We rent cleaning machines to campuses, business parks and housing estates, whose outdoor paths still need a driver all day. We want an autonomous street sweeper that cleans these paths alone, and that a driver can ride standing up, to teach it a route.

1. We will take 200 a year at no more than €25,000 each. The maker fabricates small utility vehicles; no single tool may cost over €12,000.
2. It must sweep at least 950 mm in one pass, fit through gates 1,250 mm wide and turn round on a 3 m path.
3. For our vans and tail lifts, it may be 1,750 mm long when parked, and weigh 360 kg empty.
4. It must work for 6 hours on a charge, and travel at 4.5 km/h or more. It charges overnight from our 48 V, 20 A chargers, and must not drive while plugged in.
5. It must pick up leaves, paper, grit and drinks cans without trailing dust.
6. It must hold 50 kg and at least 55 litres of litter. One person empties it, in loads of no more than 25 kg of litter.
7. It must carry a driver of 90 kg (900 N), who may pull on the steering control with 300 N.
8. With driver and full load, it must climb 10° ramps 20 m long.
9. It works among pedestrians. It must stop before it reaches a person standing in its way, and stop at once if it does touch someone.
10. Customers will hit kerbs. A kerb struck at 1 m/s must not put it out of service.
11. It lives outdoors, from -10 to 40 °C. Electrical units need IP54.
12. In our yard, one person with hand tools must be able to change any worn sweeping tool in 15 minutes, and replace a damaged outer panel without replacing its neighbours.

**Design reasoning**

## What the paths and the tail lift demand

The heaviest case is 320 kg of machine, 50 kg of litter and a 90 kg driver: 460 kg. On 10° this needs 460 × 9.81 × sin 10° = 784 N, plus about 90 N of rolling drag. On 270 mm wheels that is 874 × 0.135 = 118 Nm.

Six hours at an estimated average of 600 W take 3.6 kWh. The mass limit therefore settles the battery before anything else.

## Choices that fix the layout

| Question | Chosen | Rejected, and why |
|---|---|---|
| Pick-up | Two side brushes feed a cylindrical broom | Suction alone: a slot 950 × 20 mm at 20 m/s moves 0.38 m³/s; at 2.5 kPa and half efficiency it draws 1.9 kW, three times the whole allowance |
| Battery | LiFePO4, 51.2 V, 100 Ah, 38 kg | Lead-acid: 4.5 kWh at 35 Wh/kg is 129 kg, and the machine weighs 411 kg |
| Litter | Two hoppers of 25 kg | One hopper: a 50 kg load |
| Driver's place | Folding footboard behind the axle | Fixed board: 1,775 mm long |
| Drive | One transaxle, one steered front wheel | Two wheel motors: a second motor, brake and controller channel to pay for |
| Panels | Vacuum formed | Injection moulded: tools for panels this large exceed €12,000 |

From the nose back come the front wheel and side brushes, battery, broom, and hoppers over the rear axle. A deck above carries electronics and filter, and the driver stands behind.

## Turning on a 3 m path

The wheelbase is 900 mm. At 80° of steering the machine turns about a point 900 / tan 80° = 159 mm from its centreline, and its outer brush sweeps a 2.6 m circle. At 45° the circle would be 3.6 m. The turning point lies inside the rear track, so the inner wheel runs backward; the differential allows this.

Autonomous driving needs a steering motor anyway, so the hand wheel only turns an angle sensor. This also avoids a shaft through the electronics.

## Getting litter up into the hoppers

The broom is 254 mm across and 500 mm long. It throws litter up a straight wall and round one rolled arc, whose top is at 702 mm. Rising 575 mm takes √(2 × 9.81 × 0.575) = 3.4 m/s before friction; the bristle tips run at 7.5 m/s. Four vanes lead the litter to two windows, one per hopper.

The inlet wall ends 135 mm above the road. A slit rubber flap hangs from there to about 15 mm above the road, and a can pushes its fingers aside. A fan draws air through 1.1 m² of pleated filter above the hoppers, and a shaker cleans the pleats.

Each hopper holds about 33 litres below its sill. Both stand loose in a sealed steel bay, so no seal has to bear on a hopper.

## What each axis needs and gets

| Axis | Need | Available |
|---|---|---|
| Rear wheels, together | 118 Nm on the ramp | 66 Nm rated, 150 peak |
| Steering | 0.8 × 1,570 N × 0.025 m = 31 Nm, with half the empty mass on the wheel | 60 Nm rated |
| Broom | Road drag, to be tested | 12 × 34/32 = 12.75 Nm, or 100 N at the tips |
| Side brush lift | About 14 kg × 9.81 × 215/130 = 230 N | 750 N |
| Broom lift | About 10 kg × 9.81 × 200/64 = 310 N, without the motor's counterweight | 750 N |

The steering servo works through 20 and 80 teeth of module 2. Both lifts use self-locking screws, and slotted eyes let the brushes rise over bumps.

## Kerbs, riders and the frame

I estimate 13 to 18 kN from a kerb at 1 m/s. The kingpin runs in two tapered roller bearings 32010. At its 50 mm shoulder, 168 mm above the axle, S355 yields at 335 × 12,270 / 168 = 24.5 kN, with the 335 MPa that its standard guarantees for bar this thick. A 45 mm kingpin could yield at 17.8 kN.

Each half of the fork's 18 mm crown is twisted by 9 kN × 154 mm = 1,386 Nm. This makes 1,386,000 / (0.29 × 96 × 18²) = 154 MPa of shear, and the plate yields at 345 / √3 = 199 MPa. At 15 mm it would see about 210 MPa, and yield at 205.

The front wheel runs in tapered roller bearings 32004. Each is rated for about 27 kN at rest, and takes 18 / 2 = 9 kN; ball bearings 6004 are rated for only 5 kN. The spacer between the two is faced to set their play.

Two 60 × 40 × 3 rails carry the machine. With all 460 kg at the middle of the wheelbase, each sees 508 Nm, or 56 MPa.

A rider at the outer end of the mat is 325 mm from the footboard's pivot, while its heel bears only about 59 mm ahead of it. Each bush then takes (900 × 325/59 + 900) / 2 = 2.9 kN, or 16 MPa. These two bushes are bronze; the lift bushes are acetal. The 8 mm cheeks reach about 47 MPa. A rider at one side of the mat nearly doubles both stresses, which bronze and S355 still bear.

A 300 N pull at the top of the hand wheel puts 126 Nm into the foot of its 30 × 30 × 3 mast: 48 MPa, of the 235 at which it yields. It tips the column with 48 Nm, so that each of the two front screws, 47 mm ahead of the rear ones, takes 48 / (2 × 0.047) = 510 N; an M5 screw bears about 6 kN. Steel sleeves carry the screws' clamping through the printed shroud, which would creep under it and let them loosen.

## Stopping for people

With 150 Nm of braking, which the bought brake must give, and 370 kg, the machine slows at 3.0 m/s² and stops from 1.41 m/s in 0.33 m. No bumper of this shape can yield that far. A safety lidar therefore watches 0.8 m ahead, hard-wired to the safety relay. The field shrinks only at a creep of 0.2 m/s, where a foam contact edge in the bumper must absorb the stop. The nose gives 40 mm, of which braking takes 0.2² / (2 × 3.0) = 7 mm. Relay and brake must therefore act within 0.16 s; the 0.3 s reckoned under 9 would take 60 mm, and call for a slower creep.

## Making 200 a year

| Pieces | Material | Process | What it asks of the shape |
|---|---|---|---|
| Hood, console, nose, doors, quarters, filter cover | ASA | Vacuum formed, trimmed and drilled | Draft, one wall thickness, openings trimmed afterwards |
| Bumper | HDPE | Vacuum formed | Open back |
| Hoppers | HDPE | Rotationally moulded | 4 mm wall, large radii, top cut open |
| Arm pads, inserts, bezel, cup, visor, column shroud | ASA | Printed | A flat face to print on, or supports |
| Frame | S235 tube | Sawn, welded | Straight lengths, few sections |
| Decks, chamber, bay, brackets | S235 sheet | Laser cut, bent or rolled | Flat blanks |
| Fork, footboard cheeks | S355 plate | Laser cut, welded | Flat profiles |
| Kingpin | S355 | Turned | Stepped diameters |
| Hubs, journals, axle | C45 | Turned | Stepped diameters |
| Steering gears | C45 | Turned, hobbed | Straight teeth |
| Rims, broom and column housings | 6061-T6 | Turned; the rims also milled | Round sections |
| Skirts, flap | CR rubber | Cut from sheet; flap set hot | Flat blanks |

ASA moves about 0.08 mm per metre and kelvin more than steel. Between the hood's outer screws, 440 mm apart, 50 K makes 1.8 mm; M6 screws in 11 mm holes allow 2.5 mm each way. Door hinges sit on 2 mm of elastic adhesive for the same reason.

Motors, gearboxes, battery, brooms, tyres, sensors and computer are bought.

## Cables, assembly and the rental yard

The main battery leads run in 10 mm² silicone wire. Cables leave the steel electronics box through membrane grommets, follow the frame, and end mostly in sealed plugs. The footboard's lead crosses its hinge along the pivot bar.

The frame is welded with the bay in it. Chamber, wheels, broom and side brushes follow, then air system, hoppers, footboard, battery and electronics. Most harnesses are laid while the body is open; nose, hood, doors and quarters close it.

One cross bolt releases a side brush with its hub, and three more bolts part the two. For the broom, two bolts free the idler arm and four screws the hatch, and it slides out to the left, through the open lower door. Two dowels relocate the arm.

## Check against the brief

The model that follows doesn't yet have the load cells named under 6, the contact edges, hoops and second safety lidar named under 9, or the slipping coupling named under 10. All must be in it before release.

1. **Price:** not costed. Formed panels, laser-cut sheet and the single transaxle serve it and the tool limit, but neither is shown until the parts list is priced and the tools for the largest panels and the hoppers are quoted for.
2. **Width and turning:** turning met, a 2.6 m circle, or 2.7 m with hoops 40 mm outside the brushes. Gates to be tested: the machine is 1,094 mm wide over the brushes, and 1,174 mm over such hoops, which leaves 38 mm a side. Swept width to be tested: the side brushes tilt forward by 5°, and reach 950 mm on the ground only once their front bristles bend by about 6 mm.
3. **Length and mass:** length met, about 1,570 mm folded, plus the tail's contact edge. Mass met by estimate, 324 kg, which the sums above round to 320; the missing load cells, contact edges, hoops, second safety lidar and slipping coupling may add up to 36 kg.
4. **Endurance:** to be tested; 3.6 of 5.1 kWh at the estimated load. **Speed:** met on the level, 5.1 km/h, or 4.7 km/h with a driver, but missed down a 10° ramp, with only 2.2 km/h; whether that will do has to be asked of the buyer. **Charging:** about 5 hours, if the chargers' voltage suits LiFePO4; the buyer has yet to tell us their end voltage. Below 0 °C a pack without a heater must not be charged, so this one has a 200 W heater that the charger runs first. From -10 to 5 °C, 38 kg at about 1 kJ per kilogram and kelvin take 570 kJ, or 48 minutes, plus what the case loses. A pilot contact blocks driving.
5. **Pick-up and dust:** to be tested. There is no water spray.
6. **Litter:** volume met, about 66 litres. The 50 kg are to be tested, since the hopper that fills faster ends the run. The 25 kg load is missed when a hopper fills with grit: 33 litres at 1.5 kg per litre weigh 50 kg, and nothing weighs them. A load cell under each hopper must end the sweeping at 25 kg, sunk into the bay's floor, as the hopper's sill has only 5 mm of room above it. Sealed pockets for the cells, in the 32 mm between floor and transaxle, have to be worked out, and so has a seat on which a loose hopper weighs truly.
7. **Driver:** 900 N to be tested: cheeks and bushes hold by calculation, but a rider at one side presses one heel against the rear cross tube with about 4.8 kN. This tube therefore has a 5 mm wall, which bears (5/3)² = 2.8 times as much as the 3 mm of the other tubes. The 300 N pull is met by calculation, in the mast and in the column's screws.
8. **Ramp:** to be tested. Torque suffices only above the motor's rating, and stability with a rider behind the axle needs proof. At 4.5 km/h the climb takes 874 × 1.25 = 1,090 W at the wheels, and the motor is rated for 800 W: its maker must confirm this overload for 20 m, or a larger motor goes in.
9. **People:** missed by touch, and for people below the safety lidar's field. On a 10° descent at full speed, stopping would take about 0.77 m, or 1.4 m with a driver, plus the relay's delay; the motor controller therefore holds the machine to 0.6 m/s down ramps. With a driver it then slows at 150 / 0.135 / 460 − 9.81 × sin 10° = 0.71 m/s² and stops in 0.6² / (2 × 0.71) = 0.25 m, to which a delay of 0.3 s adds 0.18 m. Grip on a wet ramp is to be tested, and so is a full or freezing battery, which takes no charge from the braking motor and may call for a braking resistor. Touch is missed at the side brushes, which stick out past the bumper, and at the tail and the flanks behind the nose: none of these has a contact edge. Edges wired to the safety relay must cover the flanks, the tail and a hoop outside each side brush, for which the gates leave 78 mm a side. The tail's needs an input of its own, as the backoff button, which lets the machine creep astern, overrides the bumper's. How the hoops clear the rising brushes, and how the edges pass the doors and the footboard, has to be worked out. On the level, to be tested. With a driver, a stop from 1.41 m/s would take 1.41² / (2 × 2.4) = 0.41 m, and the delay 0.42 m, which is more than the field's 0.8 m. The motor controller therefore holds the machine to 1.3 m/s while the mat is stood on, and it stops in 0.35 + 0.39 = 0.74 m. The field lies about 530 mm up, so lower obstacles rely on camera and sonar, and a small child or a fallen person is missed. A second safety lidar must open the same relay for them, from a slot in the chin just above the bumper, tipped to look 180 mm above the path at the end of its field. Its slot, its mount and its input at the relay have to be worked out. A ramp's foot rises into this field, so the machine must creep onto ramps. No safety field watches behind, so it must also be held to creep speed astern.
10. **Kerb:** to be tested; kingpin, crown and wheel bearings bear the upper estimate of 18 kN by calculation. A square hit at top speed may reach 18 × 1.41 = 25 kN, and can still bend the kingpin and the crown. A kerb higher than 110 mm meets the bumper before the wheel, and one that catches only the tyre's edge twists the steering with up to 18 kN × 35 mm = 630 Nm, against the servo's peak of 110 Nm. What the bumper's bar and struts bear has to be worked out, and so has a slipping coupling for the steering.
11. **Weather:** to be tested. The box is sealed, the body is not. Battery, computer and most sensors are specified to IP65 or IP67, but the motors, lift actuators, lidars, stop button, isolator, charging socket, angle sensor and footboard switch to no class yet; their orders must ask for IP54. The heat in the closed box on a 40 °C day is unproven, and must be reckoned from its units' losses.
12. **Service:** brush times to be tested; separate panels met, if each spare comes with its bonded fittings and sensors.

design.py (build123d, millimetres) builds the pieces and their assembly, and ends with product, the parts list, where each made piece names the folder of its shop programs. Its other words: bodies: what moves as one, the first standing still; joins: how the copies of a body hold; joints: a tree, each at 0 in the pose drawn; stops: copies that meet at the end of a range; loops: pins that close a linkage; couples: gears, screws, belts and cables; rolls: how it runs on the floor; order: each copy with the way it comes from, and how far; show: about six seconds of the product at work; along: threaded on before the wire is fixed; carries: the load of its use; yearly: how many are made in a year; spec: the ratings, loads, sizes and flows of such a product; drives: what moves each axis; tools: tool points with their payload; harnesses: wires and cables with their ends, holds and runs, cut to length. Part 1 of 5:

FILE: design.py
"""Autonomous street sweeper with a stand-on driving place. The nose points to -x; the origin lies on the ground under the middle of the rear axle."""
import math
from contextlib import contextmanager
from functools import cache

from build123d import *


# ---------------------------------------------------------------- sizes: bodywork
WALL, NOSE_WALL = 3.5, 3.3  # vacuum-formed panels as drawn down, and the two deep ones of the nose
BOND = 0.1  # glue line behind bonded fittings
BOND_LINE = 2  # elastic adhesive under the metal that carries a panel; it takes up the heat movement
FLOAT_HOLE, SHIM = 11, 2  # for M6 panel bolts, and the nominal shim at rails and pivots: both take up the weldment's scatter
WASHER_T = 1.6  # ISO 7093, captive on the M6 screws and nuts that bear on plastic, on tube or over a float hole
SEAL_T, SEAL_GAP, SEAL_STOP_D = 3, 2, 10  # foam under a lid or cover, and the stops that it is screwed down on
EDGE_BREAK = 0.3  # on the cut edges of sheet steel that a hand meets; where a program or the tumbler breaks them it isn't drawn
GAP = 5  # between doors and their neighbours
HALF_WIDTH, SIDE_LEAN = 392, 1.2  # the flank at ground level, and how it leans in
TUMBLE_Z, TUMBLE_R = 880, 1600  # above this the flank curves in
TAIL_X, TAIL_TAPER = 225, 11  # behind this the flanks draw in
SILL_Z, SPLIT_Z = 70, 378
HINGE_X, DOOR_REAR_X = -697, -118
NOSE_REAR_X, DOOR_FRONT_X = HINGE_X - 5.5, HINGE_X + 3.2
NOSE_DRAFT, NECK_DRAFT = 1.2, 1.2  # of the nose in plan, and of the bumper under its strip
OPENING_HALF = 315  # between the white shoulders
ARCH_X, ARCH_R = 12, 152

# Plan bows: nose x, half width, sweep of the front, corner radius. Heights along them: (x, z).
CHIN_BOW, FACE_BOW, OPENING_BOW = (-1178, 387, 21, 235), (-1097, HALF_WIDTH, 24, 255), (-1008, OPENING_HALF, 22, 205)
SLOT_BOW, SLOT_EDGE_BOW = (-1010, 325, 24, 200), (-1045, 342, 24, 215)
CHIN_Z = [(-1180, 251), (-1120, 260), (-1030, 282), (-900, 326), (-800, 378), (-700, 436), (-660, 452)]
STEP_Z = [(-1100, 391), (-1020, 394), (-960, 402), (-865, 422), (-700, 460), (-660, 474)]
SLOT_LOW_Z = [(-1100, 490), (-1020, 502), (-950, 526), (-880, 572), (-820, 646), (-775, 718), (-735, 738), (-700, 743), (-660, 747)]
SLOT_RISE = [(-1100, 36), (-1020, 48), (-950, 70), (-880, 88), (-820, 66), (-775, 26), (-735, 13), (-700, 11), (-660, 11)]  # of its floor
SLOT_TOP = [(-1085, 539), (-975, 562, 120), (-765, 752, 40), (-660, 754)]
BROW_Z = [(-1100, 688), (-1025, 701), (-950, 730), (-850, 782), (-700, 857), (-660, 878)]
OPENING_Z = [(-1010, 724), (-930, 752), (-850, 791), (-700, 869), (-660, 890)]
VENTS, VENT_PITCH, VENT_SIZE, VENT_AT, VENT_LEAN = 3, 33, (92, 11), (-972, 346), 70
WINDOW_Z, WINDOW_SIZE = 632, (92, 84)
DEPTH_DIP = 15  # the depth camera sees the road from half a metre beyond the bumper

STRIP_Z, STRIP_SLOPE, STRIP_SIZE = 258, 6.5, (28, 2)  # top edge at the hinge line; it falls toward the nose
STRIP_ROUND = 0.5  # its edges are brushed round, for the hand and so that the powder coat covers them
BUMPER_LOW_Z, BUMPER_REAR_X, BUMPER_HEEL_R = 110, NOSE_REAR_X - 8, 35
BUMPER_BOWS = [((-1200, 432, 15, 225), 0.45), ((-1212, 462, 10, 215), 0.82), ((-1215, 468, 9, 212), 1.1)]  # and the share of its drop

FLANK_EDGE = [(-740, 838), (-697, 860), (-465, 978), (-300, 1058), (-167, 1103), (-32, 1117), (50, 1104), (110, 1072), (170, 1022), (235, 976),
              (290, 948), (335, 890), (352, 815), (343, 580), (329, 283), (316, 155), (282, 96), (232, 68), (185, 45)]
FLANK_ROUND = [(0, 16), (5, 7), (14, 1), (30, -5)]  # the rolled edge: in from the outline, and under the flank
SCALLOP = [(-622, 300), (-575, 590, 420), (-260, 822, 1500), (40, 992, 70), (204, 812, 50), (196, 752, 30), (150, 715, 70), (80, 300)]
SCALLOP_FLOOR = [(-640, 470, 0), (-118, 388, 0), (-27, 947, 15)]  # x, z and depth
DISH_AT, DISH_D, DISH_DEPTH = (-178, 240), (36, 86), 17
INSERT = [(-34, 944, 6), (42, 976, 60), (198, 818, 60), (186, 744, 22)]
INSERT_EYE, DOOR_CHAMFER = (62, 886, 12), (48, 42)
GRIP_AT, GRIP_SLOPE, GRIP_SIZE = (202, 1004), 39, (175, 84, 34)

HOOD_SEAM_X, CONSOLE_REAR_X, CONSOLE_LOW_Z = -134, 150, 1030
HOOD_BASE, HOOD_SLOPE, SKIRT_HALF, SKIRT_DRAFT = (-1010, 680), 24, 313.3, 3
HOOD_FOOT_BOW, HOOD_CREASE_BOW = (-1001, 310, 22, 200), (-984, 283, 22, 180)
HOOD_FOOT_Z = [*OPENING_Z[:-1], (-465, 988), (-300, 1067), (-167, 1109), (-60, 1116), (20, 1105), (120, 1054), (200, 985)]
HOOD_RIDGE, HOOD_CROWN = [(-1060, 828), (-920, 892), (-770, 954), (-620, 1014), (-480, 1071), (-300, 1137), (-130, 1171), (20, 1160), (120, 1109), (200, 1040)], 1400
HOOD_SPINE, SPINE_RISE, SPINE_HALF = (-900, -700, -400, -200), 6, (150, 174)  # the raised middle: where it starts, is full and fades out; its two creases
PEDESTAL = [(1030, -540, 130, 170, 225), (1212, -354, 72, 60, 140)]  # z, front x, front radius, rear x, rear half width
PEDESTAL_TOP, PEDESTAL_BACK = 1217, [(-45, 1217), (75, 1135)]
LIDAR_AT, LIDAR_TILT = (-256, 1192), 8  # its seat
COLUMN_AT, COLUMN_LEAN = (-90, 1372), 30  # middle of the hand wheel
HOOD_SLOT_HALF = 59  # the hood draws off forward, past the lidar and the column
LIDAR_D, LIDAR_HIGH, CAP_D = 110, 108, 132
HAND_WHEEL_D, HAND_WHEEL_RIM = 290, 28
SHROUD, SLEEVE_D = (-198, -60, 49, 112), 10  # front, rear, half width, height; and the sleeves round the column's screws
STRIP_SCREWS, STRIP_PITCH = 9, 180
HINGE_Z, HINGE_LONG, HINGE_OUT, HINGE_PITCH, DOOR_SWING = {"lower": (171, 319), "upper": (414, 616, 803)}, 70, 7, 40, 100
LEAF, BACKING, BLOCK = 2.5, 6, 8  # thickness of a hinge leaf, its backing plate and a bonded block
LATCH_AT, SIDE_SENSOR_AT = (-168, 812), (-774, 598)
FRONT_SONAR, SIDE_SONAR, LOW_SONAR, SONAR_PITCH = (165, 602), (-753, 664), (628, 292), 25  # run along the bow (or x), and z

# ---------------------------------------------------------------- sizes: frame
HEAVY, LIGHT, TUBE_WALL, TUBE_R = (60, 40), (30, 30), 3, 4
THICK_WALLS = {"Rear cross tube": 5}  # the footboard's heels press on it with up to 4.8 kN
RAIL_Y, RAIL_Z, RAIL_X = 280, 310, (-800, 190)
RAIL_TOP, RAIL_LOW, RAIL_IN = RAIL_Z + HEAVY[0] / 2, RAIL_Z - HEAVY[0] / 2, RAIL_Y - HEAVY[1] / 2
NOSE_RAIL_Y, NOSE_RAIL_X = 130, -1040
POST_Y, HINGE_POST_X, MIDDLE_POST_X, REAR_POST_X = 285, HINGE_X - 20, -88, 135
HINGE_POST_Z, HINGE_POST_DEPTH = (130, 834), WALL + BOND_LINE + BACKING + LEAF
DECK_Z, DECK_T, ROOF_Z = 721, 3, CONSOLE_LOW_Z
LIDAR_MAST_X, SENSOR_MAST_X, SENSOR_MAST_TOP = -200, -1005, 655
DRAIN_D, DRAIN_HIGH = 8, 9  # just above the weld at the sensor mast's foot, for the rain that drips in off the hood
HANGER_LONG, PLATE_T, THICK_PLATE, TAB_T = 105, 8, 12, 6
MAST_PLATE = {"Lidar": 6, "Column": 10}
BRACKET, BRACKET_REACH = (40, 42, 4, 24), {"Lower": 93, "Upper": 73}  # width, bonded leg, thickness, middle of the bond; from the bond to the nut
SHELF_AT, SHELF_LEAN, SHELF_BOND, SHELF_BOLTS = (163, 333, 1028), 18, (96, 30), (900, 950)  # the steel shelf in the quarter's rolled edge, under the arm pad
MAGNET_AT = (-260, 358)
BUMPER_BAR_Z, BUMPER_BAR_REAR, STRUT_Y, BRUSH_ROOM = 142, -1055, 95, (-984, 246)  # x and diameter of the room for a raised side brush
BAR_BOW, BAR_END_X, NOSE_BUFFER = (-1150, 386, 15, 130), HINGE_POST_X - LIGHT[0] / 2, (30, 40)  # no steel of the frame lies within 60 of the bumper's nose
EDGE_LOW_Z, EDGE_HALF, EDGE_FLANGE, EDGE_SCREWS = 112, 428, (20, 3), (50, 200, 590)  # the safety edge fills the bumper from hinge post to hinge post; its screws, along the bow

# ---------------------------------------------------------------- sizes: running gear
WHEEL_D, WHEEL_WIDE, RIM_D, TYRE_BORE, TRACK = 270, 70, 224, 219, 690
AXLE_Z, HUB_D, HUB_FLANGE, WHEEL_BOLTS, WHEEL_PCD, WEB = WHEEL_D / 2, 52, 88, 4, 70, 10
RIM_RECESS = (46, 84, 3)  # from the raised boss round the bolts to the dish, and its depth
RIM_EDGE = 0.5  # chamfer on the lips of the dish and on both edges of the recess
BRAKE_AT, BRAKE_D, RELEASE_LEVER, RELEASE_SWING = (-105, 15), 96, (72, 220, 350), 30  # the hand release: its reach, and y of its arm and of its knob
STEER_X, STEER_RANGE, FORK_GAP, CROWN_Z, CROWN_T = -900, 80, 90, 280, 18
HEAD_Z, HEAD_LONG, HEAD_D, HEAD_PCD, TAPER_BEARING = 303, 82, 95, 120, (50, 80, 20)  # bearing 32010; the kingpin bears a kerb's blow of 24 kN
AXLE_HEAD, AXLE_FLATS, AXLE_WASHER = 8, 24, (17, 30, 3)  # the front axle's head takes the same spanner as its nut; washer ISO 7089
MODULE, GEAR_TEETH, PINION_TEETH, GEAR_WIDE, BACKLASH = 2, 80, 20, 20, 0.15
GEAR_CENTRES, BRIDGE_HIGH = MODULE * (GEAR_TEETH + PINION_TEETH) / 2, 76
GEAR_LONG, GEAR_KEY = 50, 40  # the key's flanks bear 83 MPa at the peak torque
WHEEL_LOCK, LOCK_R, WHEEL_SEAT = 150, 31, 32  # the hand wheel's turn each way, which one turn of its sensor covers; its stop screw; its hub
THROTTLE_Z, THROTTLE_SWING, PADDLE = 1238, 25, (50, 25, 24, 130)  # the paddle's reach and rise from its hinge, its width and length

# ---------------------------------------------------------------- sizes: sweeping gear
BRUSH_AT, BRUSH_D, BRUSH_HIGH, BRUSH_TILT, BRUSH_TUFTS = (-965, 322), 450, 88, 5, 56
GEARBOX_Z, BRUSH_ARM_Y = 155, 256
BRUSH_PIVOT, BRUSH_LEVER = (-750, 235), (130, -20)
ROLLER_AT, ROLLER_D, ROLLER_LONG = (-350, 127), 254, 500
ROLLER_PIVOT, ROLLER_LEVER, ROLLER_MOTOR_AT = (-550, 190), (64, 0), (-640, 185)
IDLER_BOLTS, ROLLER_PLAY, HATCH_D = [(-32, -50), (30, -56)], 0.5, ROLLER_D + 10
IDLER_DOWELS, DOWEL_D, DOWEL_FITS = [(-14, -52), (50, -58)], 6, {"Roller lever": -0.02, "Idler arm": 0.02}  # they set the idler bearing to 0.15 after a change of broom
DOWEL_SLOT = 8  # the idler arm takes the second dowel in a slot of this length, so that the distance between the two is free
HATCH_SCREWS = [(-140, 112), (137, 90), (-49, 262), (49, 262)]
PIVOT_BAR_D, PIVOT_HALF, LUG_Y, BUSH_D = 25, 274, 279, 20
BUSH_FITS = {"Pivot bush": 0.06, "Footboard bush": 0.04}  # interference in the reamed lugs
PULLEY_D, BELT_Y, BELT = (80.1, 85.2), 302, (20, 3)  # HTD 8M, 32 and 34 teeth: 565 rpm, and 7.5 m/s at the bristles' tips
GUARD_Y, GUARD_DEEP, GUARD_T, GUARD_SCREWS = 336, 60, 2, [(60, -10), (232, -10)]  # no finger passes between its band and the drive arm
GUARD_NOTCH = (47, 121, 15, 3)  # round the roller lug: from and to, behind the motor's axis; depth, corner radius
ACTUATOR_Y, ACTUATOR_EYES, EYE_WIDE, FLOAT = -335, {"brush": 193, "roller": 215}, 20, 15
ACTUATOR_SHUT, ACTUATOR_STROKE = 196, 25  # its limit switches end both lifts: raised, and let down on worn bristles
STUD_IN_SLOT = {"brush": FLOAT, "roller": 0}  # the side brushes' weight pushes their stud up into the slot's head; the roller's hangs in its foot
CHAMBER_X, CHAMBER_LOW, CHAMBER_OUT, CHAMBER_BOLTS = (-497, -205), 60, RAIL_IN - SHIM, (-435, -395, -223)
CHAMBER_HALF, INLET_Z = CHAMBER_OUT - 3, 135  # a can passes under the inlet
CHUTE_X, CHUTE_TOP, CHUTE_R, CHUTE_T = -483, 702, 128, 2  # 5 off the bristles, straight up, and in one arc to the mouth
FLAP_R, FLAP_WRAP, FLAP_TIP, FLAP_T, FLAP_FINGERS = 130, 54, 9, 2, 15  # it follows the broom down to 15 above the road; as the bristles wear, the arms swing them into it
ROLLER_HOOD = [(-206, CHAMBER_LOW), (-206, 255), (-280, 329), (-385, 329)]
SKIRT_Z, SKIRT_SCREW_Z, SKIRT_T = (1.5, 82), 72, 3
SIDE_SKIRT_SCREWS = (-98, -52, 98)  # the drive arm sinks between their heads as the broom wears
MOUTH_X, MOUTH_Z, MOUTH_R, VANE_REACH, VANE_LOW = -345, (612, 702), 10, 36, 540  # a vane leads to each side of the two windows
BAY_X, BAY_HALF, BAY_FLOOR_Z, BAY_T, BAY_LAP = (-194, 144), 244, 247, 2, 15  # inside of the sealed bay in which the two hoppers stand
BAY_RIM, BAY_DOOR_PLAY, BAY_GASKET_T = 9, 1.5, 8  # the land of the door's frame, and the door's room on each side of it
OVERHANG, OVERHANG_Z, OVERHANG_SLOPE = 140, 342, 25  # bay and hoppers reach forward over the broom
HOPPER, HOPPER_AT, HOPPER_WALL, HOPPER_R = (338, 236, 457), (-21, (BAY_HALF + BAY_T / 2) / 2), 4, 16  # 33 litres below the sill and 25 kg each
HOPPER_SILL, HOPPER_GRIP, HOPPER_RECESS = MOUTH_Z[0] - BAY_FLOOR_Z - 7, (120, 46, 32, 300), (164, 90, 44, 372)  # in front, and for the handle behind: width, height, depth, level
HOPPER_GROOVE, HANDLE_PITCH = (50, 6, (215, 315)), 120  # radius, depth and levels
FILTER_X, FILTER, FILTER_COVER_HIGH = -26, (230, 360, 70), 135
FILTER_FLANGE, FILTER_RIM, FILTER_STUDS, PLEATS = (290, 394, 8), 15, (264, 220), 44  # 1.1 square metres
SHAKER_FEET, SHAKER_LEGS = (90, 410), 62
SHAKER_PRESS = 1.2  # how far the shaker's edges press into the tips of the pleats
FAN_X, FAN_INLET, GASKET_T, COVER_FLANGE, SPACER_TUBE = -10, 90, 9, (334, 534), (12, 2)
FOOTBOARD_PIVOT, FOOTBOARD, FOOTBOARD_SWING = (225.2, 150), (335, 500), 95
CHEEK_HALF, TREAD_RIBS, CATCH_Z = 232, (145, 265), {"hopper": 510, "footboard": 442}
MAT, MAT_LEAD = (95, 325, 215, 8), (115, 60)  # on the tread: from, to, half width, thickness

# ---------------------------------------------------------------- sizes: electrics
BATTERY_X, BATTERY = -595, (180, 470, 295)  # passes between the hinge post and the chamber
BOX_X, BOX, BOX_T, ISOLATOR = -425, (380, 500, 125), 2, 15
GROMMET_X, GROMMET_Z, GROMMET_D = (-110, 110), 68, 60
COMPUTER_X, COMPUTER = -790, (200, 150, 70)
ANTENNA_AT, ANTENNA = ((LIDAR_MAST_X + MIDDLE_POST_X) / 2, 185), (92, 36)  # it sees the sky through the plastic hood
BOARDS, BOARD_T, BOARD_EDGE, STANDOFF = {"Vehicle board": (150, 100), "Drive board": (130, 80)}, 1.6, 5, 8
PANEL_X, PANEL_T = REAR_POST_X + LIGHT[0] / 2, 2
CONTROLS = {"Stop button": (0, 1040, 22.5), "Display": (-150, 965, 52), "Isolator": (130, 965, 50), "Charge socket": (215, 965, 45), "Sounder": (-228, 965, 29),
            "Backoff button": (-72, 965, 22.5)}  # y, z, panel hole
REAR_EYES, TAIL_SENSOR = (185, 885), (RAIL_X[1] + 10, RAIL_Y + 1)  # y and z of the rear camera and sonar; x and y of the low range sensors


# ---------------------------------------------------------------- helpers
CUT, COMMON = Mode.SUBTRACT, Mode.INTERSECT
UP = (Align.CENTER, Align.CENTER, Align.MIN)
SIDES, HANDS = (-1, 1), {-1: "left", 1: "right"}
X, Y, Z = Vector(1, 0, 0), Vector(0, 1, 0), Vector(0, 0, 1)
FLIP = Rot(180, 0, 0)


def sin(degrees):
    return math.sin(math.radians(degrees))


def cos(degrees):
    return math.cos(math.radians(degrees))


def tan(degrees):
    return math.tan(math.radians(degrees))


def at(point, z=(0, 0, 1), x=None):
    """A place whose z axis points along z."""
    z = Vector(z).normalized()
    x = Vector(x or ((1, 0, 0) if abs(z.X) < 0.9 else (0, 1, 0)))
    return Location(Plane(point, x - z * x.dot(z), z))


def path(corners, closed=True):
    """Lines through the corners (u, v), rounded where a radius follows."""
    points, ends, edges = [Vector(*c[:2]) for c in corners], [], []
    for k, (corner, p) in enumerate(zip(corners, points)):
        if len(corner) < 3:
            ends.append((p, None, p))
            continue
        a, b = (points[k - 1] - p).normalized(), (points[(k + 1) % len(points)] - p).normalized()
        half = a.get_angle(b) / 2
        ends.append((p + a * (corner[2] / tan(half)), p + (a + b).normalized() * (corner[2] / sin(half) - corner[2]), p + b * (corner[2] / tan(half))))
    for k, (start, middle, end) in enumerate(ends):
        if middle is not None:
            edges.append(Edge.make_three_point_arc(start, middle, end))
        following = ends[(k + 1) % len(ends)][0]
        if (closed or k < len(ends) - 1) and (following - end).length > 1e-6:
            edges.append(Edge.make_line(end, following))
    return Wire(edges)


def outline(corners):
    face = Face(path(corners))
    return face if face.normal_at().Z > 0 else Face(path(corners[::-1]))


def oblong(u0, u1, v0, v1, radius=None):
    return [(u, v, radius) if radius else (u, v) for u, v in ((u0, v0), (u1, v0), (u1, v1), (u0, v1))]


def centred(long, wide, radius=None, x=0, y=0):
    return oblong(x - long / 2, x + long / 2, y - wide / 2, y + wide / 2, radius)


def pad(corners, plane, amount, mode=Mode.ADD):
    """Sketch an outline on a plane, and extrude it."""
    extrude(plane * outline(corners), amount, dir=plane.z_dir, mode=mode)


def across(y):
    """The side-view plane (x, z) at y; it extrudes toward -y."""
    return Plane.XZ.offset(-y)


def block(x0, x1, y0, y1, z0, z1, radius=None, mode=Mode.ADD):
    pad(oblong(x0, x1, y0, y1, radius), Plane.XY.offset(z0), z1 - z0, mode)


def rod(d, length, place=Location(), mode=Mode.ADD):
    add(place * Solid.make_cylinder(d / 2, length), mode=mode)


def drill(d, depth, places, above=0):
    """Holes that go down the z axis of each place."""
    add([p * Pos(0, 0, -depth) * Solid.make_cylinder(d / 2, depth + above) for p in places], mode=CUT)


def spin(corners, mode=Mode.ADD):
    """Revolve a half section (r, z) about z."""
    revolve(Plane.XZ * outline(corners), Axis.Z, mode=mode)


def height(table, x):
    """A smooth curve through (x, z) rows."""
    k = min(max(sum(row[0] <= x for row in table) - 1, 0), len(table) - 2)
    (x0, z0), (x1, z1) = table[k : k + 2]
    before, after = table[max(k - 1, 0)], table[min(k + 2, len(table) - 1)]
    s0, s1, t = (z1 - before[1]) / (x1 - before[0]), (after[1] - z0) / (after[0] - x0), (x - x0) / (x1 - x0)
    return z0 + (z1 - z0) * t * t * (3 - 2 * t) + (x1 - x0) * t * (1 - t) * (s0 * (1 - t) - s1 * t)


def bow(front, half, sweep, corner, rear=-660, out=0, draft=NOSE_DRAFT):
    """Corners of a U in plan: a wide arc in front, two corner arcs, and two flanks that open by the draft."""
    lean = tan(45 - sweep / 2)
    wide = (half / cos(sweep) - corner * lean - 9) / tan(sweep) + out
    tip = front - out - wide * (1 / cos(sweep) - 1)
    flank = lambda x: half + out + (x - NOSE_REAR_X) * tan(draft)
    y = flank(tip) / (1 - tan(draft) * tan(sweep))
    x = tip + y * tan(sweep)
    return [(rear, -flank(rear)), (x, -y, corner + out), (tip, 0, wide), (x, y, corner + out), (rear, flank(rear))]


def flank_y(z):
    over = max(z - TUMBLE_Z, 0)
    return HALF_WIDTH - z * tan(SIDE_LEAN) - over**2 / (2 * TUMBLE_R)


def character_line(corners, heights, leaning=False, stations=72):
    wire, line = path(corners, closed=False), []
    for p in wire.positions([k / stations for k in range(stations + 1)]):
        z = height(heights, p.X)
        line.append(Vector(p.X, p.Y * (flank_y(z) / HALF_WIDTH if leaning else 1), z))
    return line


def blended(below, line, above, reach, steps=6):
    """Lines that round the crease between two strips."""
    rows = []
    for a, p, b in zip(below, line, above):
        size = min(reach, 0.35 * (a - p).length, 0.35 * (b - p).length)
        u, v = (a - p).normalized() * size, (b - p).normalized() * size
        rows.append([p + u * (1 - t) ** 2 + v * t**2 for t in (k / steps for k in range(steps + 1))])
    return [list(row) for row in zip(*rows)]


def skin(lines, depth, corner=None):
    """The solid lofted through character lines, with its surface moved in by depth. The first and last lines are flat; each closes straight, or round a corner (x, z)."""
    wires = []
    for i, line in enumerate(lines):
        moved, flat = [], (line[len(line) // 2] - line[0]).cross(line[-1] - line[0]).normalized()
        for k, p in enumerate(line):
            along = line[min(k + 1, len(line) - 1)] - line[max(k - 1, 0)]
            strips = [lines[j + 1][k] - lines[j][k] for j in (max(i - 1, 0), min(i, len(lines) - 2))]
            m, n = (along.cross(s).normalized() for s in strips)
            shift = (m + n) * (depth / (1 + m.dot(n)))
            if i in (0, len(lines) - 1):
                shift -= strips[0] * (shift.dot(flat) / strips[0].dot(flat))
            moved.append(p + shift)
        back = [moved[-1], *([Vector(corner[0], moved[0].Y, corner[1])] if corner else []), moved[0]]
        wires.append(Wire([Edge.make_spline(moved, parameters=list(range(len(moved)))), *(Edge.make_line(a, b) for a, b in zip(back, back[1:]))]))
    return Solid.make_loft(wires, ruled=True)


def on_flank(x, z, side=-1, depth=0):
    """A place on the flat of a flank, looking out, depth under the surface."""
    return at((x, side * (HALF_WIDTH - z * tan(SIDE_LEAN)), z), (0, side * cos(SIDE_LEAN), sin(SIDE_LEAN))) * Pos(0, 0, -depth)


def on_cheek(x, z, side, depth=0):
    """The like on the side of the nose."""
    return on_flank(x, z, side, depth + (NOSE_REAR_X - x) * tan(NOSE_DRAFT)) * Rot(0, -NOSE_DRAFT, 0)


def scallop_floor(side=-1):
    a, b, c = (on_flank(x, z, side, depth).position for x, z, depth in SCALLOP_FLOOR)
    normal = (b - a).cross(c - a).normalized() * -side
    return Plane(at((0, a.dot(normal) / normal.Y, 0), normal))


def in_scallop(x, z, side=-1, depth=0):
    return Location(scallop_floor(side)) * Pos(x, -side * z, -depth)


def on_bow(plan, run, z, side=-1, leaning=False, out=0):
    """A place on a bow, looking out, run along it from the nose."""
    wire = path(bow(*plan, out=out), closed=False)
    share = 0.5 + side * run / wire.length
    p, way, k = wire.position_at(share), wire.tangent_at(share), flank_y(z) / HALF_WIDTH if leaning else 1
    rise = Vector(0, -p.Y * tan(SIDE_LEAN) / HALF_WIDTH * leaning, 1)
    return at((p.X, p.Y * k, z), rise.cross(Vector(way.X, way.Y * k, 0)), way)


def widened(corners, by):
    """A clockwise outline, moved outward."""
    points, moved = [Vector(*c[:2]) for c in corners], []
    for k, (p, (_, _, *radius)) in enumerate(zip(points, corners)):
        a, b = (p - points[k - 1]).normalized(), (points[(k + 1) % len(points)] - p).normalized()
        q = p + Z.cross(a + b) * (by / (1 + a.dot(b)))
        moved.append((q.X, q.Y, *(r - by * math.copysign(1, a.cross(b).Z) for r in radius)))
    return moved


def bent(line, t, radius):
    """The section of a bent sheet, from the corners of its middle line and its inside radius."""
    points, sides = [Vector(*p) for p in line], ([], [])
    ways = [(b - a).normalized() for a, b in zip(points, points[1:])]
    for k, p in enumerate(points):
        a, b = ways[max(k - 1, 0)], ways[min(k, len(ways) - 1)]
        left, turn = Vector(0, 0, 1).cross(a + b) * (t / 2 / (1 + a.dot(b))), a.cross(b).Z
        for side, hand in zip(sides, (1, -1)):
            q = p + left * hand
            side.append((q.X, q.Y, radius + t * (turn * hand < 0)) if 0 < k < len(ways) else (q.X, q.Y))
    return sides[0] + sides[1][::-1]


def ring(place, count, circle, start=0):
    """Places on a pitch circle."""
    return [place * Pos(circle / 2 * cos(start + 360 * k / count), circle / 2 * sin(start + 360 * k / count)) for k in range(count)]


def grid(place, long, wide):
    """Places at the corners of a rectangle, or at the ends of a line."""
    return [place * Pos(x, y) for x in sorted({-long / 2, long / 2}) for y in sorted({-wide / 2, wide / 2})]


def lift(z):
    return Pos(0, 0, z)


def z_of(place):
    return Plane(place).z_dir


# ---------------------------------------------------------------- the skin: solids from which the panels are cut
def level(z, slope=0, x=-1000):
    """The heights of a flat line."""
    return [(x, z), (x + 100, z + 100 * slope)]


@cache
def lower_nose_body(depth):
    hem = character_line(bow(*CHIN_BOW), level(150, -0.06))
    chin = character_line(bow(*CHIN_BOW), CHIN_Z)
    step, lip = (character_line(bow(*FACE_BOW), z, leaning=True) for z in (STEP_Z, SLOT_LOW_Z))
    inner = character_line(bow(*SLOT_BOW), level(0))
    floor = [Vector(q.X, q.Y, p.Z + height(SLOT_RISE, p.X)) for p, q in zip(lip, inner)]
    lid = character_line(bow(*SLOT_BOW, out=-4), level(610, 1))
    return skin([hem, *blended(hem, chin, step, 8), step, *blended(step, lip, floor, 9), floor, lid], depth)


@cache
def upper_nose_body(depth):
    hem, brow = (character_line(bow(*FACE_BOW), z, leaning=True) for z in (level(510, -0.06), BROW_Z))
    edge = character_line(bow(*OPENING_BOW), OPENING_Z)
    shelf = [q + (q - p) * 0.5 for p, q in zip(brow, edge)]
    lid = [Vector(p.X + 4, p.Y * 0.98, height(level(750, 0.48), p.X)) for p in shelf]
    return skin([hem, *blended(hem, brow, shelf, 14), shelf, lid], depth)


STRIP_OUT = WALL + STRIP_SIZE[0] * tan(NECK_DRAFT)


def strip_line(below=0):
    return level(STRIP_Z - below, tan(STRIP_SLOPE), HINGE_X)


@cache
def bumper_body(depth):
    top, neck = (character_line(bow(*CHIN_BOW, out=WALL + below * tan(NECK_DRAFT)), strip_line(below)) for below in (-12, STRIP_SIZE[0] + 3))
    flare = []
    for plan, share in BUMPER_BOWS:
        line = character_line(bow(*plan), level(0))
        tuck = lambda p, q: 1 - (1 - abs(p.Y / q.Y)) * 0.75 * ((q.X + 900) / 240) ** 2 if q.X > -900 else 1
        drop = lambda p: p.Z - share * (p.Z - BUMPER_LOW_Z) if share < 1 else BUMPER_LOW_Z - 10
        flare.append([Vector(q.X, q.Y * tuck(p, q), drop(p)) for p, q in zip(neck, line)])
    return skin([flare[2], *blended(flare[2], flare[1], flare[0], 20), *blended(flare[1], flare[0], neck, 30), neck, top], depth)


def tail_y(p):
    return HALF_WIDTH - p.Z * tan(SIDE_LEAN) - (p.X - TAIL_X) * tan(TAIL_TAPER)


@cache
def flank_body(depth):
    """The left flank: a leaning face with a rolled edge, and the scallop that makes the door's crease."""
    edge = Edge.make_spline([Vector(x, 0, z) for x, z in FLANK_EDGE])
    spots = [(edge.position_at(k / 90), edge.tangent_at(k / 90).cross(Vector(0, -1, 0))) for k in range(91)]
    lines = [[p - n * 12 - Vector(0, OPENING_HALF - 15, 0) for p, n in spots]]
    lines += [[p + n * inset - Vector(0, min(flank_y((p + n * inset).Z), tail_y(p + n * inset)) - under, 0) for p, n in spots] for inset, under in FLANK_ROUND]
    lines += [[p + n * 34 - Vector(0, HALF_WIDTH + 15, 0) for p, n in spots]]
    side = [Vector(-800, depth - flank_y(z), z) for z in (0, TUMBLE_Z, 1020, 1160)]
    back = [side[3], Vector(-800, 0, 1160), Vector(-800, 0, 0), side[0], side[1]]
    section = Face(Wire([Edge.make_three_point_arc(*side[1:]), *(Edge.make_line(a, b) for a, b in zip(back, back[1:]))]))
    scallop = Solid.make_loft([scallop_floor().offset(rise - depth) * path(widened(SCALLOP, 1.8 * rise + 0.26 * depth)) for rise in (0, 22)], ruled=True)
    taper = Plane(at((TAIL_X, -HALF_WIDTH, 0), (tan(TAIL_TAPER), -1, tan(SIDE_LEAN)))).offset(-depth)
    return (skin(lines, depth, corner=(-740, 30)) & Solid.extrude(section, (1300, 0, 0)).split(taper, Keep.BOTTOM)) - scallop


def hood_base():
    return Plane(at((HOOD_BASE[0], 0, HOOD_BASE[1]), (-sin(HOOD_SLOPE), 0, cos(HOOD_SLOPE))))


def skirts(base, depth, draft=SKIRT_DRAFT):
    """The wedge between a cover's two drafted skirts."""
    low, high = (SKIRT_HALF - depth - z * tan(draft) for z in (-40, 400))
    return base * Solid.extrude(Plane.YZ.offset(-1300) * outline([(-low, -40), (low, -40), (high, 400), (-high, 400)]), (2900, 0, 0))


def crown_z(x, y):
    return height(HOOD_RIDGE, x) - y * y / (2 * HOOD_CROWN)


@cache
def hood_body(depth):
    foot = character_line(bow(*HOOD_FOOT_BOW, rear=180, draft=0), HOOD_FOOT_Z)
    on_crown = lambda out, rise: [Vector(p.X, p.Y, crown_z(p.X, p.Y) + rise) for p in character_line(bow(*HOOD_CREASE_BOW, rear=180, out=out, draft=0), level(0))]
    crease, over = on_crown(0, -6), on_crown(-30, 5)
    low = [p + (p - q).normalized() * 14 for p, q in zip(foot, crease)]
    walls = skin([[Vector(p.X - 4, p.Y * 1.02, 620) for p in low], low, *blended(low, crease, over, 9), over, [Vector(p.X, p.Y * 0.9, 1260) for p in over]], depth)
    arches, (x0, x1, x2, x3), ys = [], HOOD_SPINE, sorted(s * y for y in (*SPINE_HALF, 350) for s in SIDES)
    for x in range(-1050, 201, 50):
        p = Vector(x, 0, crown_z(x, 0)) + Vector(crown_z(x + 1, 0) - crown_z(x - 1, 0), 0, -2).normalized() * depth
        rise = SPINE_RISE * sin(90 * max(min((x - x0) / (x1 - x0), (x3 - x) / (x3 - x2), 1), 0)) ** 2
        top = [p + Vector(0, y, rise * (abs(y) <= SPINE_HALF[0]) - y * y / (2 * HOOD_CROWN)) for y in ys]
        bows = [Edge.make_bezier(a, (a + b) / 2 + Z * ((b.Y - a.Y) ** 2 / (4 * HOOD_CROWN)), b) for a, b in zip(top, top[1:])]
        back = [top[-1], Vector(p.X, ys[-1], 600), Vector(p.X, ys[0], 600), top[0]]
        arches.append(Wire([*bows, *(Edge.make_line(a, b) for a, b in zip(back, back[1:]))]))
    return (walls & Solid.make_loft(arches)).solid() + pedestal_body(depth)


@cache
def pedestal_body(depth):
    """The drop-shaped rise that carries the lidar and the steering column."""
    rings = []
    for z, front, nose, rear, half in PEDESTAL:
        points = [(front + 0.33 * nose, 0.74 * nose), (front + 1.2 * nose, 1.2 * nose), (HOOD_SEAM_X, 0.95 * half), (rear - 0.35 * half, 0.9 * half), (rear, 0.4 * half)]
        ring = Edge.make_spline([Vector(x, y, z) for x, y in [*((x, -y) for x, y in points[::-1]), (front, 0), *points]])
        rings.append([ring.position_at(k / 48) for k in range(49)])
    foot, top = rings
    over = [p + (top[min(k + 1, 48)] - top[max(k - 1, 0)]).cross(Vector(0, 0, 1)).normalized() * 25 + Vector(0, 0, 9) for k, p in enumerate(top)]
    body = skin([foot, *blended(foot, top, over, 8), over], depth)
    (x0, z0), (x1, z1) = PEDESTAL_BACK
    back = Plane(at((x0, 0, z0), (z0 - z1, 0, x1 - x0))).offset(-depth)
    return body.split(Plane.XY.offset(PEDESTAL_TOP - depth), Keep.BOTTOM).split(back, Keep.BOTTOM)


@cache
def front_cover_body(depth):
    """The hood, lying on its rim."""
    return (Location(hood_base()).inverse() * hood_body(depth)) & skirts(Plane.XY, depth)


@cache
def console_body(depth):
    return hood_body(depth) & skirts(Plane.XY.offset(CONSOLE_LOW_Z), depth)


# What the router trims off each formed panel: outlines that face the spindle, and how far each cut reaches.
def side_trims(faces, reach=505):
    left = [across(-500) * face for face in faces]
    return [(face, Vector(0, -1, 0), reach) for face in left] + [(face.mirror(Plane.XZ), Vector(0, 1, 0), reach) for face in left]


def top_trims(faces, z=1300, reach=900):
    return [(Plane.XY.offset(z) * face, Vector(0, 0, 1), reach) for face in faces]


def trim(trims):
    add([Solid.extrude(face, -way * reach) for face, way, reach in trims], mode=CUT)


def disc(x, y, d):
    return Face(Wire.make_circle(d / 2, Plane((x, y, 0))))


@cache
def lower_nose_trims():
    (long, wide), (x, z) = VENT_SIZE, VENT_AT
    vents = [Pos(x + VENT_PITCH * k, z + 7 * k) * Rot(0, 0, VENT_LEAN) * outline(oblong(-long / 2, long / 2, -wide / 2, wide / 2, wide / 2)) for k in range(VENTS)]
    hem = outline([(-1125, 140), (-1125, 168), (-1085, 183, 100), (-660, 231), (-660, 140)])
    relief = [(-780, SLOT_EDGE_BOW[1], 30), (-745, 368, 30), (-660, 368)]  # passes the hinge post
    return side_trims(vents, 260) + side_trims([hem]) + top_trims([outline([*((x, -y, *r) for x, y, *r in relief[::-1]), *bow(*SLOT_EDGE_BOW)[1:-1], *relief])], reach=820)


@cache
def upper_nose_trims():
    wide, high = WINDOW_SIZE
    window = Plane.YZ.offset(-1150) * outline(oblong(-wide / 2, wide / 2, WINDOW_Z - high / 2, WINDOW_Z + high / 2, 12))
    return side_trims([outline([*SLOT_TOP, (-660, 450), (SLOT_TOP[0][0], 450)])]) + top_trims([outline(bow(*OPENING_BOW, draft=0))]) + [(window, Vector(-1, 0, 0), 100)]


@cache
def bumper_trims():
    """The round heel at each end of its hem."""
    x, z, reach = BUMPER_REAR_X, BUMPER_LOW_Z, BUMPER_HEEL_R
    return side_trims([outline([(x - reach, z), (x, z, BUMPER_HEEL_R), (x, z + reach), (x + 30, z + reach + 10), (x + 30, z - 30), (x - reach - 10, z - 30)])], 200)


def arch_corners():
    return [(ARCH_X - ARCH_R, 0), (ARCH_X - ARCH_R, 130 + ARCH_R, ARCH_R), (ARCH_X + ARCH_R, 130 + ARCH_R, ARCH_R), (ARCH_X + ARCH_R, 0)]


def seam_corners(shift):
    """The seam behind the doors; below the split it slants back to the wheel arch."""
    return [(DOOR_REAR_X + shift, 1200), (DOOR_REAR_X + shift, SPLIT_Z + shift / 3, 10), (-18 + shift, 215 + shift / 3)]


@cache
def quarter_trims():
    scrap = outline([*seam_corners(GAP / 2), (-18, 0), (-200, 0), (-200, 1200)]) + outline(arch_corners())
    return side_trims([scrap.face()])[:1]


@cache
def lower_door_trims():
    scrap = outline([*seam_corners(-GAP / 2), (-18, 0), (200, 0), (200, 1200)]) + outline(arch_corners())
    long, high = DOOR_CHAMFER
    corner = outline([(DOOR_FRONT_X - long / 4, SILL_Z + 1.25 * high), (DOOR_FRONT_X + 1.25 * long, SILL_Z - high / 4), (DOOR_FRONT_X + 1.25 * long, 0), (-760, 0)])
    return side_trims([scrap.face(), corner])[:2]


@cache
def hood_trims():
    x = HOOD_SEAM_X - 2.5
    run = lambda x, z: hood_base().to_local_coords(Vector(x, 0, z)).X
    section = [(128, PEDESTAL_TOP - 2), (154, crown_z(x, 154)), (284, crown_z(x, 284) - 6), (311, 1062)]
    slot = [(run(LIDAR_AT[0] - 3, PEDESTAL_TOP - 2) - LIDAR_D / 2 - 1, HOOD_SLOT_HALF, LIDAR_D / 2), (run(x, PEDESTAL_TOP - 2), HOOD_SLOT_HALF, 3)]
    half = [*slot, *((run(x, z), y, 12) for y, z in section), (run(x, 1062), 400), (1200, 400)]
    return top_trims([outline(half + [(u, -y, *r) for u, y, *r in half[::-1]])], z=400, reach=420)


@cache
def console_trims():
    return top_trims([outline(oblong(HOOD_SEAM_X - 30, MIDDLE_POST_X + 20, -36, 36, 10))])


@cache
def filter_cover_trims():
    return top_trims([disc(FAN_X - FILTER_X, 0, FAN_INLET)], z=300, reach=200)


@cache
def hopper_trims():
    """The open top, and the notch in front that takes the litter in and pours it out."""
    (long, wide, high), rim, front = HOPPER, HOPPER_R + 1, -HOPPER[0] / 2 - OVERHANG
    notch = Plane.YZ.offset(front - 20) * outline(oblong(rim + 2 - wide / 2, wide / 2 - rim - 2, HOPPER_SILL, high + 40, 10))
    return top_trims([outline(oblong(front + rim + 4, long / 2 - rim - 4, rim - wide / 2, wide / 2 - rim, 10))], z=high + 20, reach=30) + [(notch, Vector(-1, 0, 0), 50)]


# ---------------------------------------------------------------- assembly plan: where each copy goes, how it comes in, and what holds it
PLACES, PLACE, BODY, JOINS, HOLES, TUBES, STANDARD, WASHERED, STEPS, SENSORS = {}, {}, {}, [], {}, {}, {}, {}, {}, {}
ORDER = [[]]  # the main line, and above it the groups that are being built aside
SCREW_NAMES = {"ISO4762": "Cap screw", "ISO7380": "Button screw", "ISO4017": "Hex bolt", "TAPPING": "Tapping screw", "ISO4032": "Nut", "ISO7040": "Lock nut", "DIN6799": "E-clip",
               "CLINCH": "Clinch nut", "STANDOFF": "Standoff", "STUD": "Clinch stud", "DIN315": "Wing nut", "ISO7089": "Washer", "ISO2338": "Dowel pin"}


def copy_of(piece, place, body="frame", **joins):
    PLACES.setdefault(piece, []).append(place)
    name = f"{piece}-{len(PLACES[piece])}"
    PLACE[name], BODY[name] = place, body
    for how, others in joins.items():
        JOINS.extend([name, other, how] for other in ([others] if isinstance(others, str) else others))
    return name


def step(names, moves=()):
    """One step of the order; moves lead from the place outward."""
    entry, moves = {"put": list(names)}, [moves] if isinstance(moves, Vector) else moves
    if len(moves) == 1:
        entry.update({"from": list(moves[0].normalized()), "travel": moves[0].length})
    elif moves:
        entry["path"] = [list(move) for move in moves]
    ORDER[-1].append(entry)
    STEPS.update(dict.fromkeys(names, ORDER[-1]))
    return names


def put(piece, place, moves=(), body="frame", **joins):
    return step([copy_of(piece, place, body, **joins)], moves)[0]


@contextmanager
def aside(name, moves):
    ORDER.append([])
    yield
    steps = ORDER.pop()
    ORDER[-1].append({"group": name, "steps": steps})
    step(["@" + name], moves)


def hole(copy, place, d, depth, tapped=False):
    """Note a hole that goes down the z axis of a place, for the piece of that copy."""
    own, holes = PLACE[copy].inverse() * place, HOLES.setdefault(copy.rpartition("-")[0], [])
    offsets = [other.position - own.position for other, *_ in holes]
    if not any(offset.cross(z_of(own)).length < 0.05 and offset.length < depth + 1 for offset in offsets):
        holes.append((own, d, depth, tapped))


def standard(norm, washer=False):
    kind, size = norm.split()
    piece = f"{SCREW_NAMES[kind]} {size}" + " with washer" * washer
    (WASHERED if washer else STANDARD)[piece] = norm
    return piece


def captive_nut(piece, place, way, after, **joins):
    """A nut that is set in a sheet or tube, straight after the step of another copy."""
    nut, steps = copy_of(piece, place, **joins), STEPS[after]
    steps.insert(1 + next(k for k, entry in enumerate(steps) if after in entry.get("put", ())), {"put": [nut], "from": list(way), "travel": 22 if "stud" in piece else 12})
    return nut


def screws(norm, places, through, into, grip, tapped=True, way=(), washer=False, sheet=0):
    """Screws that pass through some copies, grip thick in all, into another; way leads on out of the body. A tube gets rivet nuts, or threads if its wall is thick, and a sheet of the given thickness clinch nuts."""
    d, length = map(float, norm.split()[1].lstrip("M").split("x"))
    for place in places:
        face = place * lift(-grip)
        put(standard(norm, washer), place * lift(WASHER_T * washer), [z_of(place) * (length + 10), *way], BODY[into])
        for copy in through:
            hole(copy, place * lift(1), CLEARANCE[d], grip + 2)
        if norm.startswith("TAPPING"):
            hole(into, face, 0.8 * d, length - grip + 2)
        elif into.rpartition("-")[0] in TUBES.keys() - THICK_WALLS.keys():
            hole(into, face * lift(1), RIVET_NUTS[d][0], TUBE_WALL + 2)
            nut = captive_nut(f"Rivet nut M{d:.0f}", face, z_of(place), LAST_WELDED, crimp=into)
            hole(nut, face * lift(-TUBE_WALL), d, RIVET_NUTS[d][1] - TUBE_WALL, True)
        elif sheet:
            hole(into, face * lift(1), CLINCH_NUTS[d][0], sheet + 2)
            captive_nut(standard(f"CLINCH M{d:.0f}"), face * lift(-sheet) * FLIP, -z_of(place), into, press=into)
        elif tapped:
            hole(into, face, d, length - grip + 3 * PITCH[d], True)


def seal_stops(gasket, places, cover):
    for place in places:
        hole(gasket, place * lift(SEAL_T), SEAL_STOP_D + 0.4, 2 * SEAL_T)
        put("Seal stop", place, Z * -20, glue=cover)


def rubber_mount(place):
    """It stands on the deck, screwed into a clinch nut."""
    hole("Deck-1", place * lift(1), CLINCH_NUTS[6][0], DECK_T + 2)
    captive_nut(standard("CLINCH M6"), place * lift(-DECK_T) * FLIP, -Z, "Deck-1", press="Deck-1")
    return put("Rubber mount", place, Z * 30)


def bonded(piece, place, bond, seat, panel):
    """A metal fitting on its bond line; seat lies on the panel's inside, looking out."""
    way = z_of(seat) * -40
    return put(piece, place, way, BODY[panel], glue=put(bond, seat * lift(-BOND_LINE), way, BODY[panel], glue=panel))


def tube(piece, section, start, end, wide, moves=(), mitres=(0, 0), **joins):
    """A length of box tube from start to end; its section's first size lies along wide."""
    run = Vector(end) - Vector(start)
    TUBES[piece] = (section, round(run.length, 2), mitres)
    return put(piece, at(start, run, wide), moves, **joins)


def upright(x, y, z):
    """The place of a plate drawn in side view, whose thickness runs from y toward -y."""
    return at((x, y, z), -Y)


def bearing(size, place, moves, inner_body, outer_body, shaft=None, seat=None):
    inner = copy_of(f"Bearing {size} inner", place, inner_body, **({"press": shaft} if shaft else {}))
    return step([inner, copy_of(f"Bearing {size} outer", place, outer_body, press=seat)], moves)


CLEARANCE = {3: 3.4, 4: 4.5, 4.2: 4.5, 5: 5.5, 6: 6.6, 8: 9, 10: 11}
PITCH = {3: 0.5, 4: 0.7, 5: 0.8, 6: 1, 8: 1.25, 10: 1.5, 12: 1.75, 16: 2, 20: 2.5}
HEADS = {"ISO4762": {3: (5.5, 3), 4: (7, 4), 5: (8.5, 5), 6: (10, 6), 8: (13, 8), 10: (16, 10)}, "ISO7380": {4: (7.6, 2.2), 5: (9.5, 2.75), 6: (10.5, 3.3)}, "ISO4017": {6: (10, 4), 8: (13, 5.3), 10: (16, 6.4)},
         "TAPPING": {4.2: (8, 3.5)}, "ISO4032": {5: (8, 4.7), 6: (10, 5.2)}, "ISO7040": {6: (10, 5.2), 16: (24, 14.8), 20: (30, 18)}}  # across, high
RIVET_NUTS = {4: (6, 8), 5: (7, 9), 6: (9, 11)}  # hole, length as set
CLINCH_NUTS = {4: (5.4, 7.9, 2), 5: (6.4, 8.7, 2), 6: (8.7, 11, 4)}  # hole, across, high
LAST_WELDED, STANDOFF_D = "Antenna plate-1", 4.2
DECK_TOP, STEER_DECK_TOP = DECK_Z + DECK_T, RAIL_TOP + THICK_PLATE
BAY_DOOR_X, BAY_DOOR_Z = PANEL_X + 8, (RAIL_LOW - HANGER_LONG + HEAVY[0], DECK_TOP + 8)  # it stands on the rear cross tube, under the catches' arms
LIDAR = Pos(LIDAR_AT[0], 0, LIDAR_AT[1]) * Rot(0, -LIDAR_TILT, 0)
COLUMN = Pos(COLUMN_AT[0], 0, COLUMN_AT[1]) * Rot(0, COLUMN_LEAN, 0) * lift(-82)  # the top of the column plate
BOARD_FOLDED = Pos(FOOTBOARD_PIVOT[0], 0, FOOTBOARD_PIVOT[1]) * Rot(0, -FOOTBOARD_SWING, 0)
BRUSH = {s: Pos(BRUSH_AT[0], s * BRUSH_AT[1], BRUSH_D / 2 * sin(BRUSH_TILT)) * Rot(0, -BRUSH_TILT, 0) for s in SIDES}
LEVER_EYE = {name: Vector(p[0] + v[0], ACTUATOR_Y, p[1] + v[1]) for name, p, v in (("brush", BRUSH_PIVOT, BRUSH_LEVER), ("roller", ROLLER_PIVOT, ROLLER_LEVER))}
FRAME_EYE = {name: eye + Z * ACTUATOR_EYES[name] for name, eye in LEVER_EYE.items()}
NOSE_BLOCK_X, NOSE_BLOCKS = -766, {"lower": (480, 530), "upper": (780,)}
DEPTH_SEAT = at((48, 0, 26), (-cos(DEPTH_DIP), 0, -sin(DEPTH_DIP)))  # in the window bezel
THROTTLE = at((SHROUD[1], 0, THROTTLE_Z), X, Y)
SKIRT_SCREWS = {"hood": (hood_base(), (370, 590, 810)), "console": (Plane.XY.offset(CONSOLE_LOW_Z), (-45, 60))}
FLOOR_FOOT = Vector(ROLLER_HOOD[-1][0] + 3, 0, ROLLER_HOOD[-1][1] + 1)  # of the chute's floor, which rises to the mouth
FLOOR_RUN = Vector(MOUTH_X, 0, MOUTH_Z[0] - 3) - FLOOR_FOOT
VANE_RUN = MOUTH_X - CHUTE_X - CHUTE_T / 2

VANE_LEAN = math.degrees(math.atan2(VANE_REACH - CHUTE_T, VANE_RUN))


def on_skirt(base, x, side):
    """The outside of a cover's skirt, 16 above its lower edge."""
    return Location(base) * at((x, side * (SKIRT_HALF - 16 * tan(SKIRT_DRAFT)), 16), (0, side * cos(SKIRT_DRAFT), sin(SKIRT_DRAFT)), X * -side)


def quarter_brackets(side):
    """A quarter's brackets: their size, their seat on its inside, their post, and the way that the head of their bolt looks."""
    front, rear = MIDDLE_POST_X + LIGHT[0] / 2 + BRACKET[3], REAR_POST_X - LIGHT[0] / 2 + BRACKET[3] - BRACKET[2]
    return [("Lower", in_scallop(front, 410, side, WALL), "Middle post", -X), ("Upper", in_scallop(front, 805, side, WALL), "Middle post", -X),
            ("Lower", on_flank(rear, 390, side, WALL), "Rear post", X), ("Upper", in_scallop(rear, 790, side, WALL), "Rear post", X)]


def post_inside(z):
    return flank_y(z) - (HINGE_POST_DEPTH + LIGHT[0]) / cos(SIDE_LEAN)


def nth(piece, side):
    return f"{piece}-{1 + (side > 0)}"
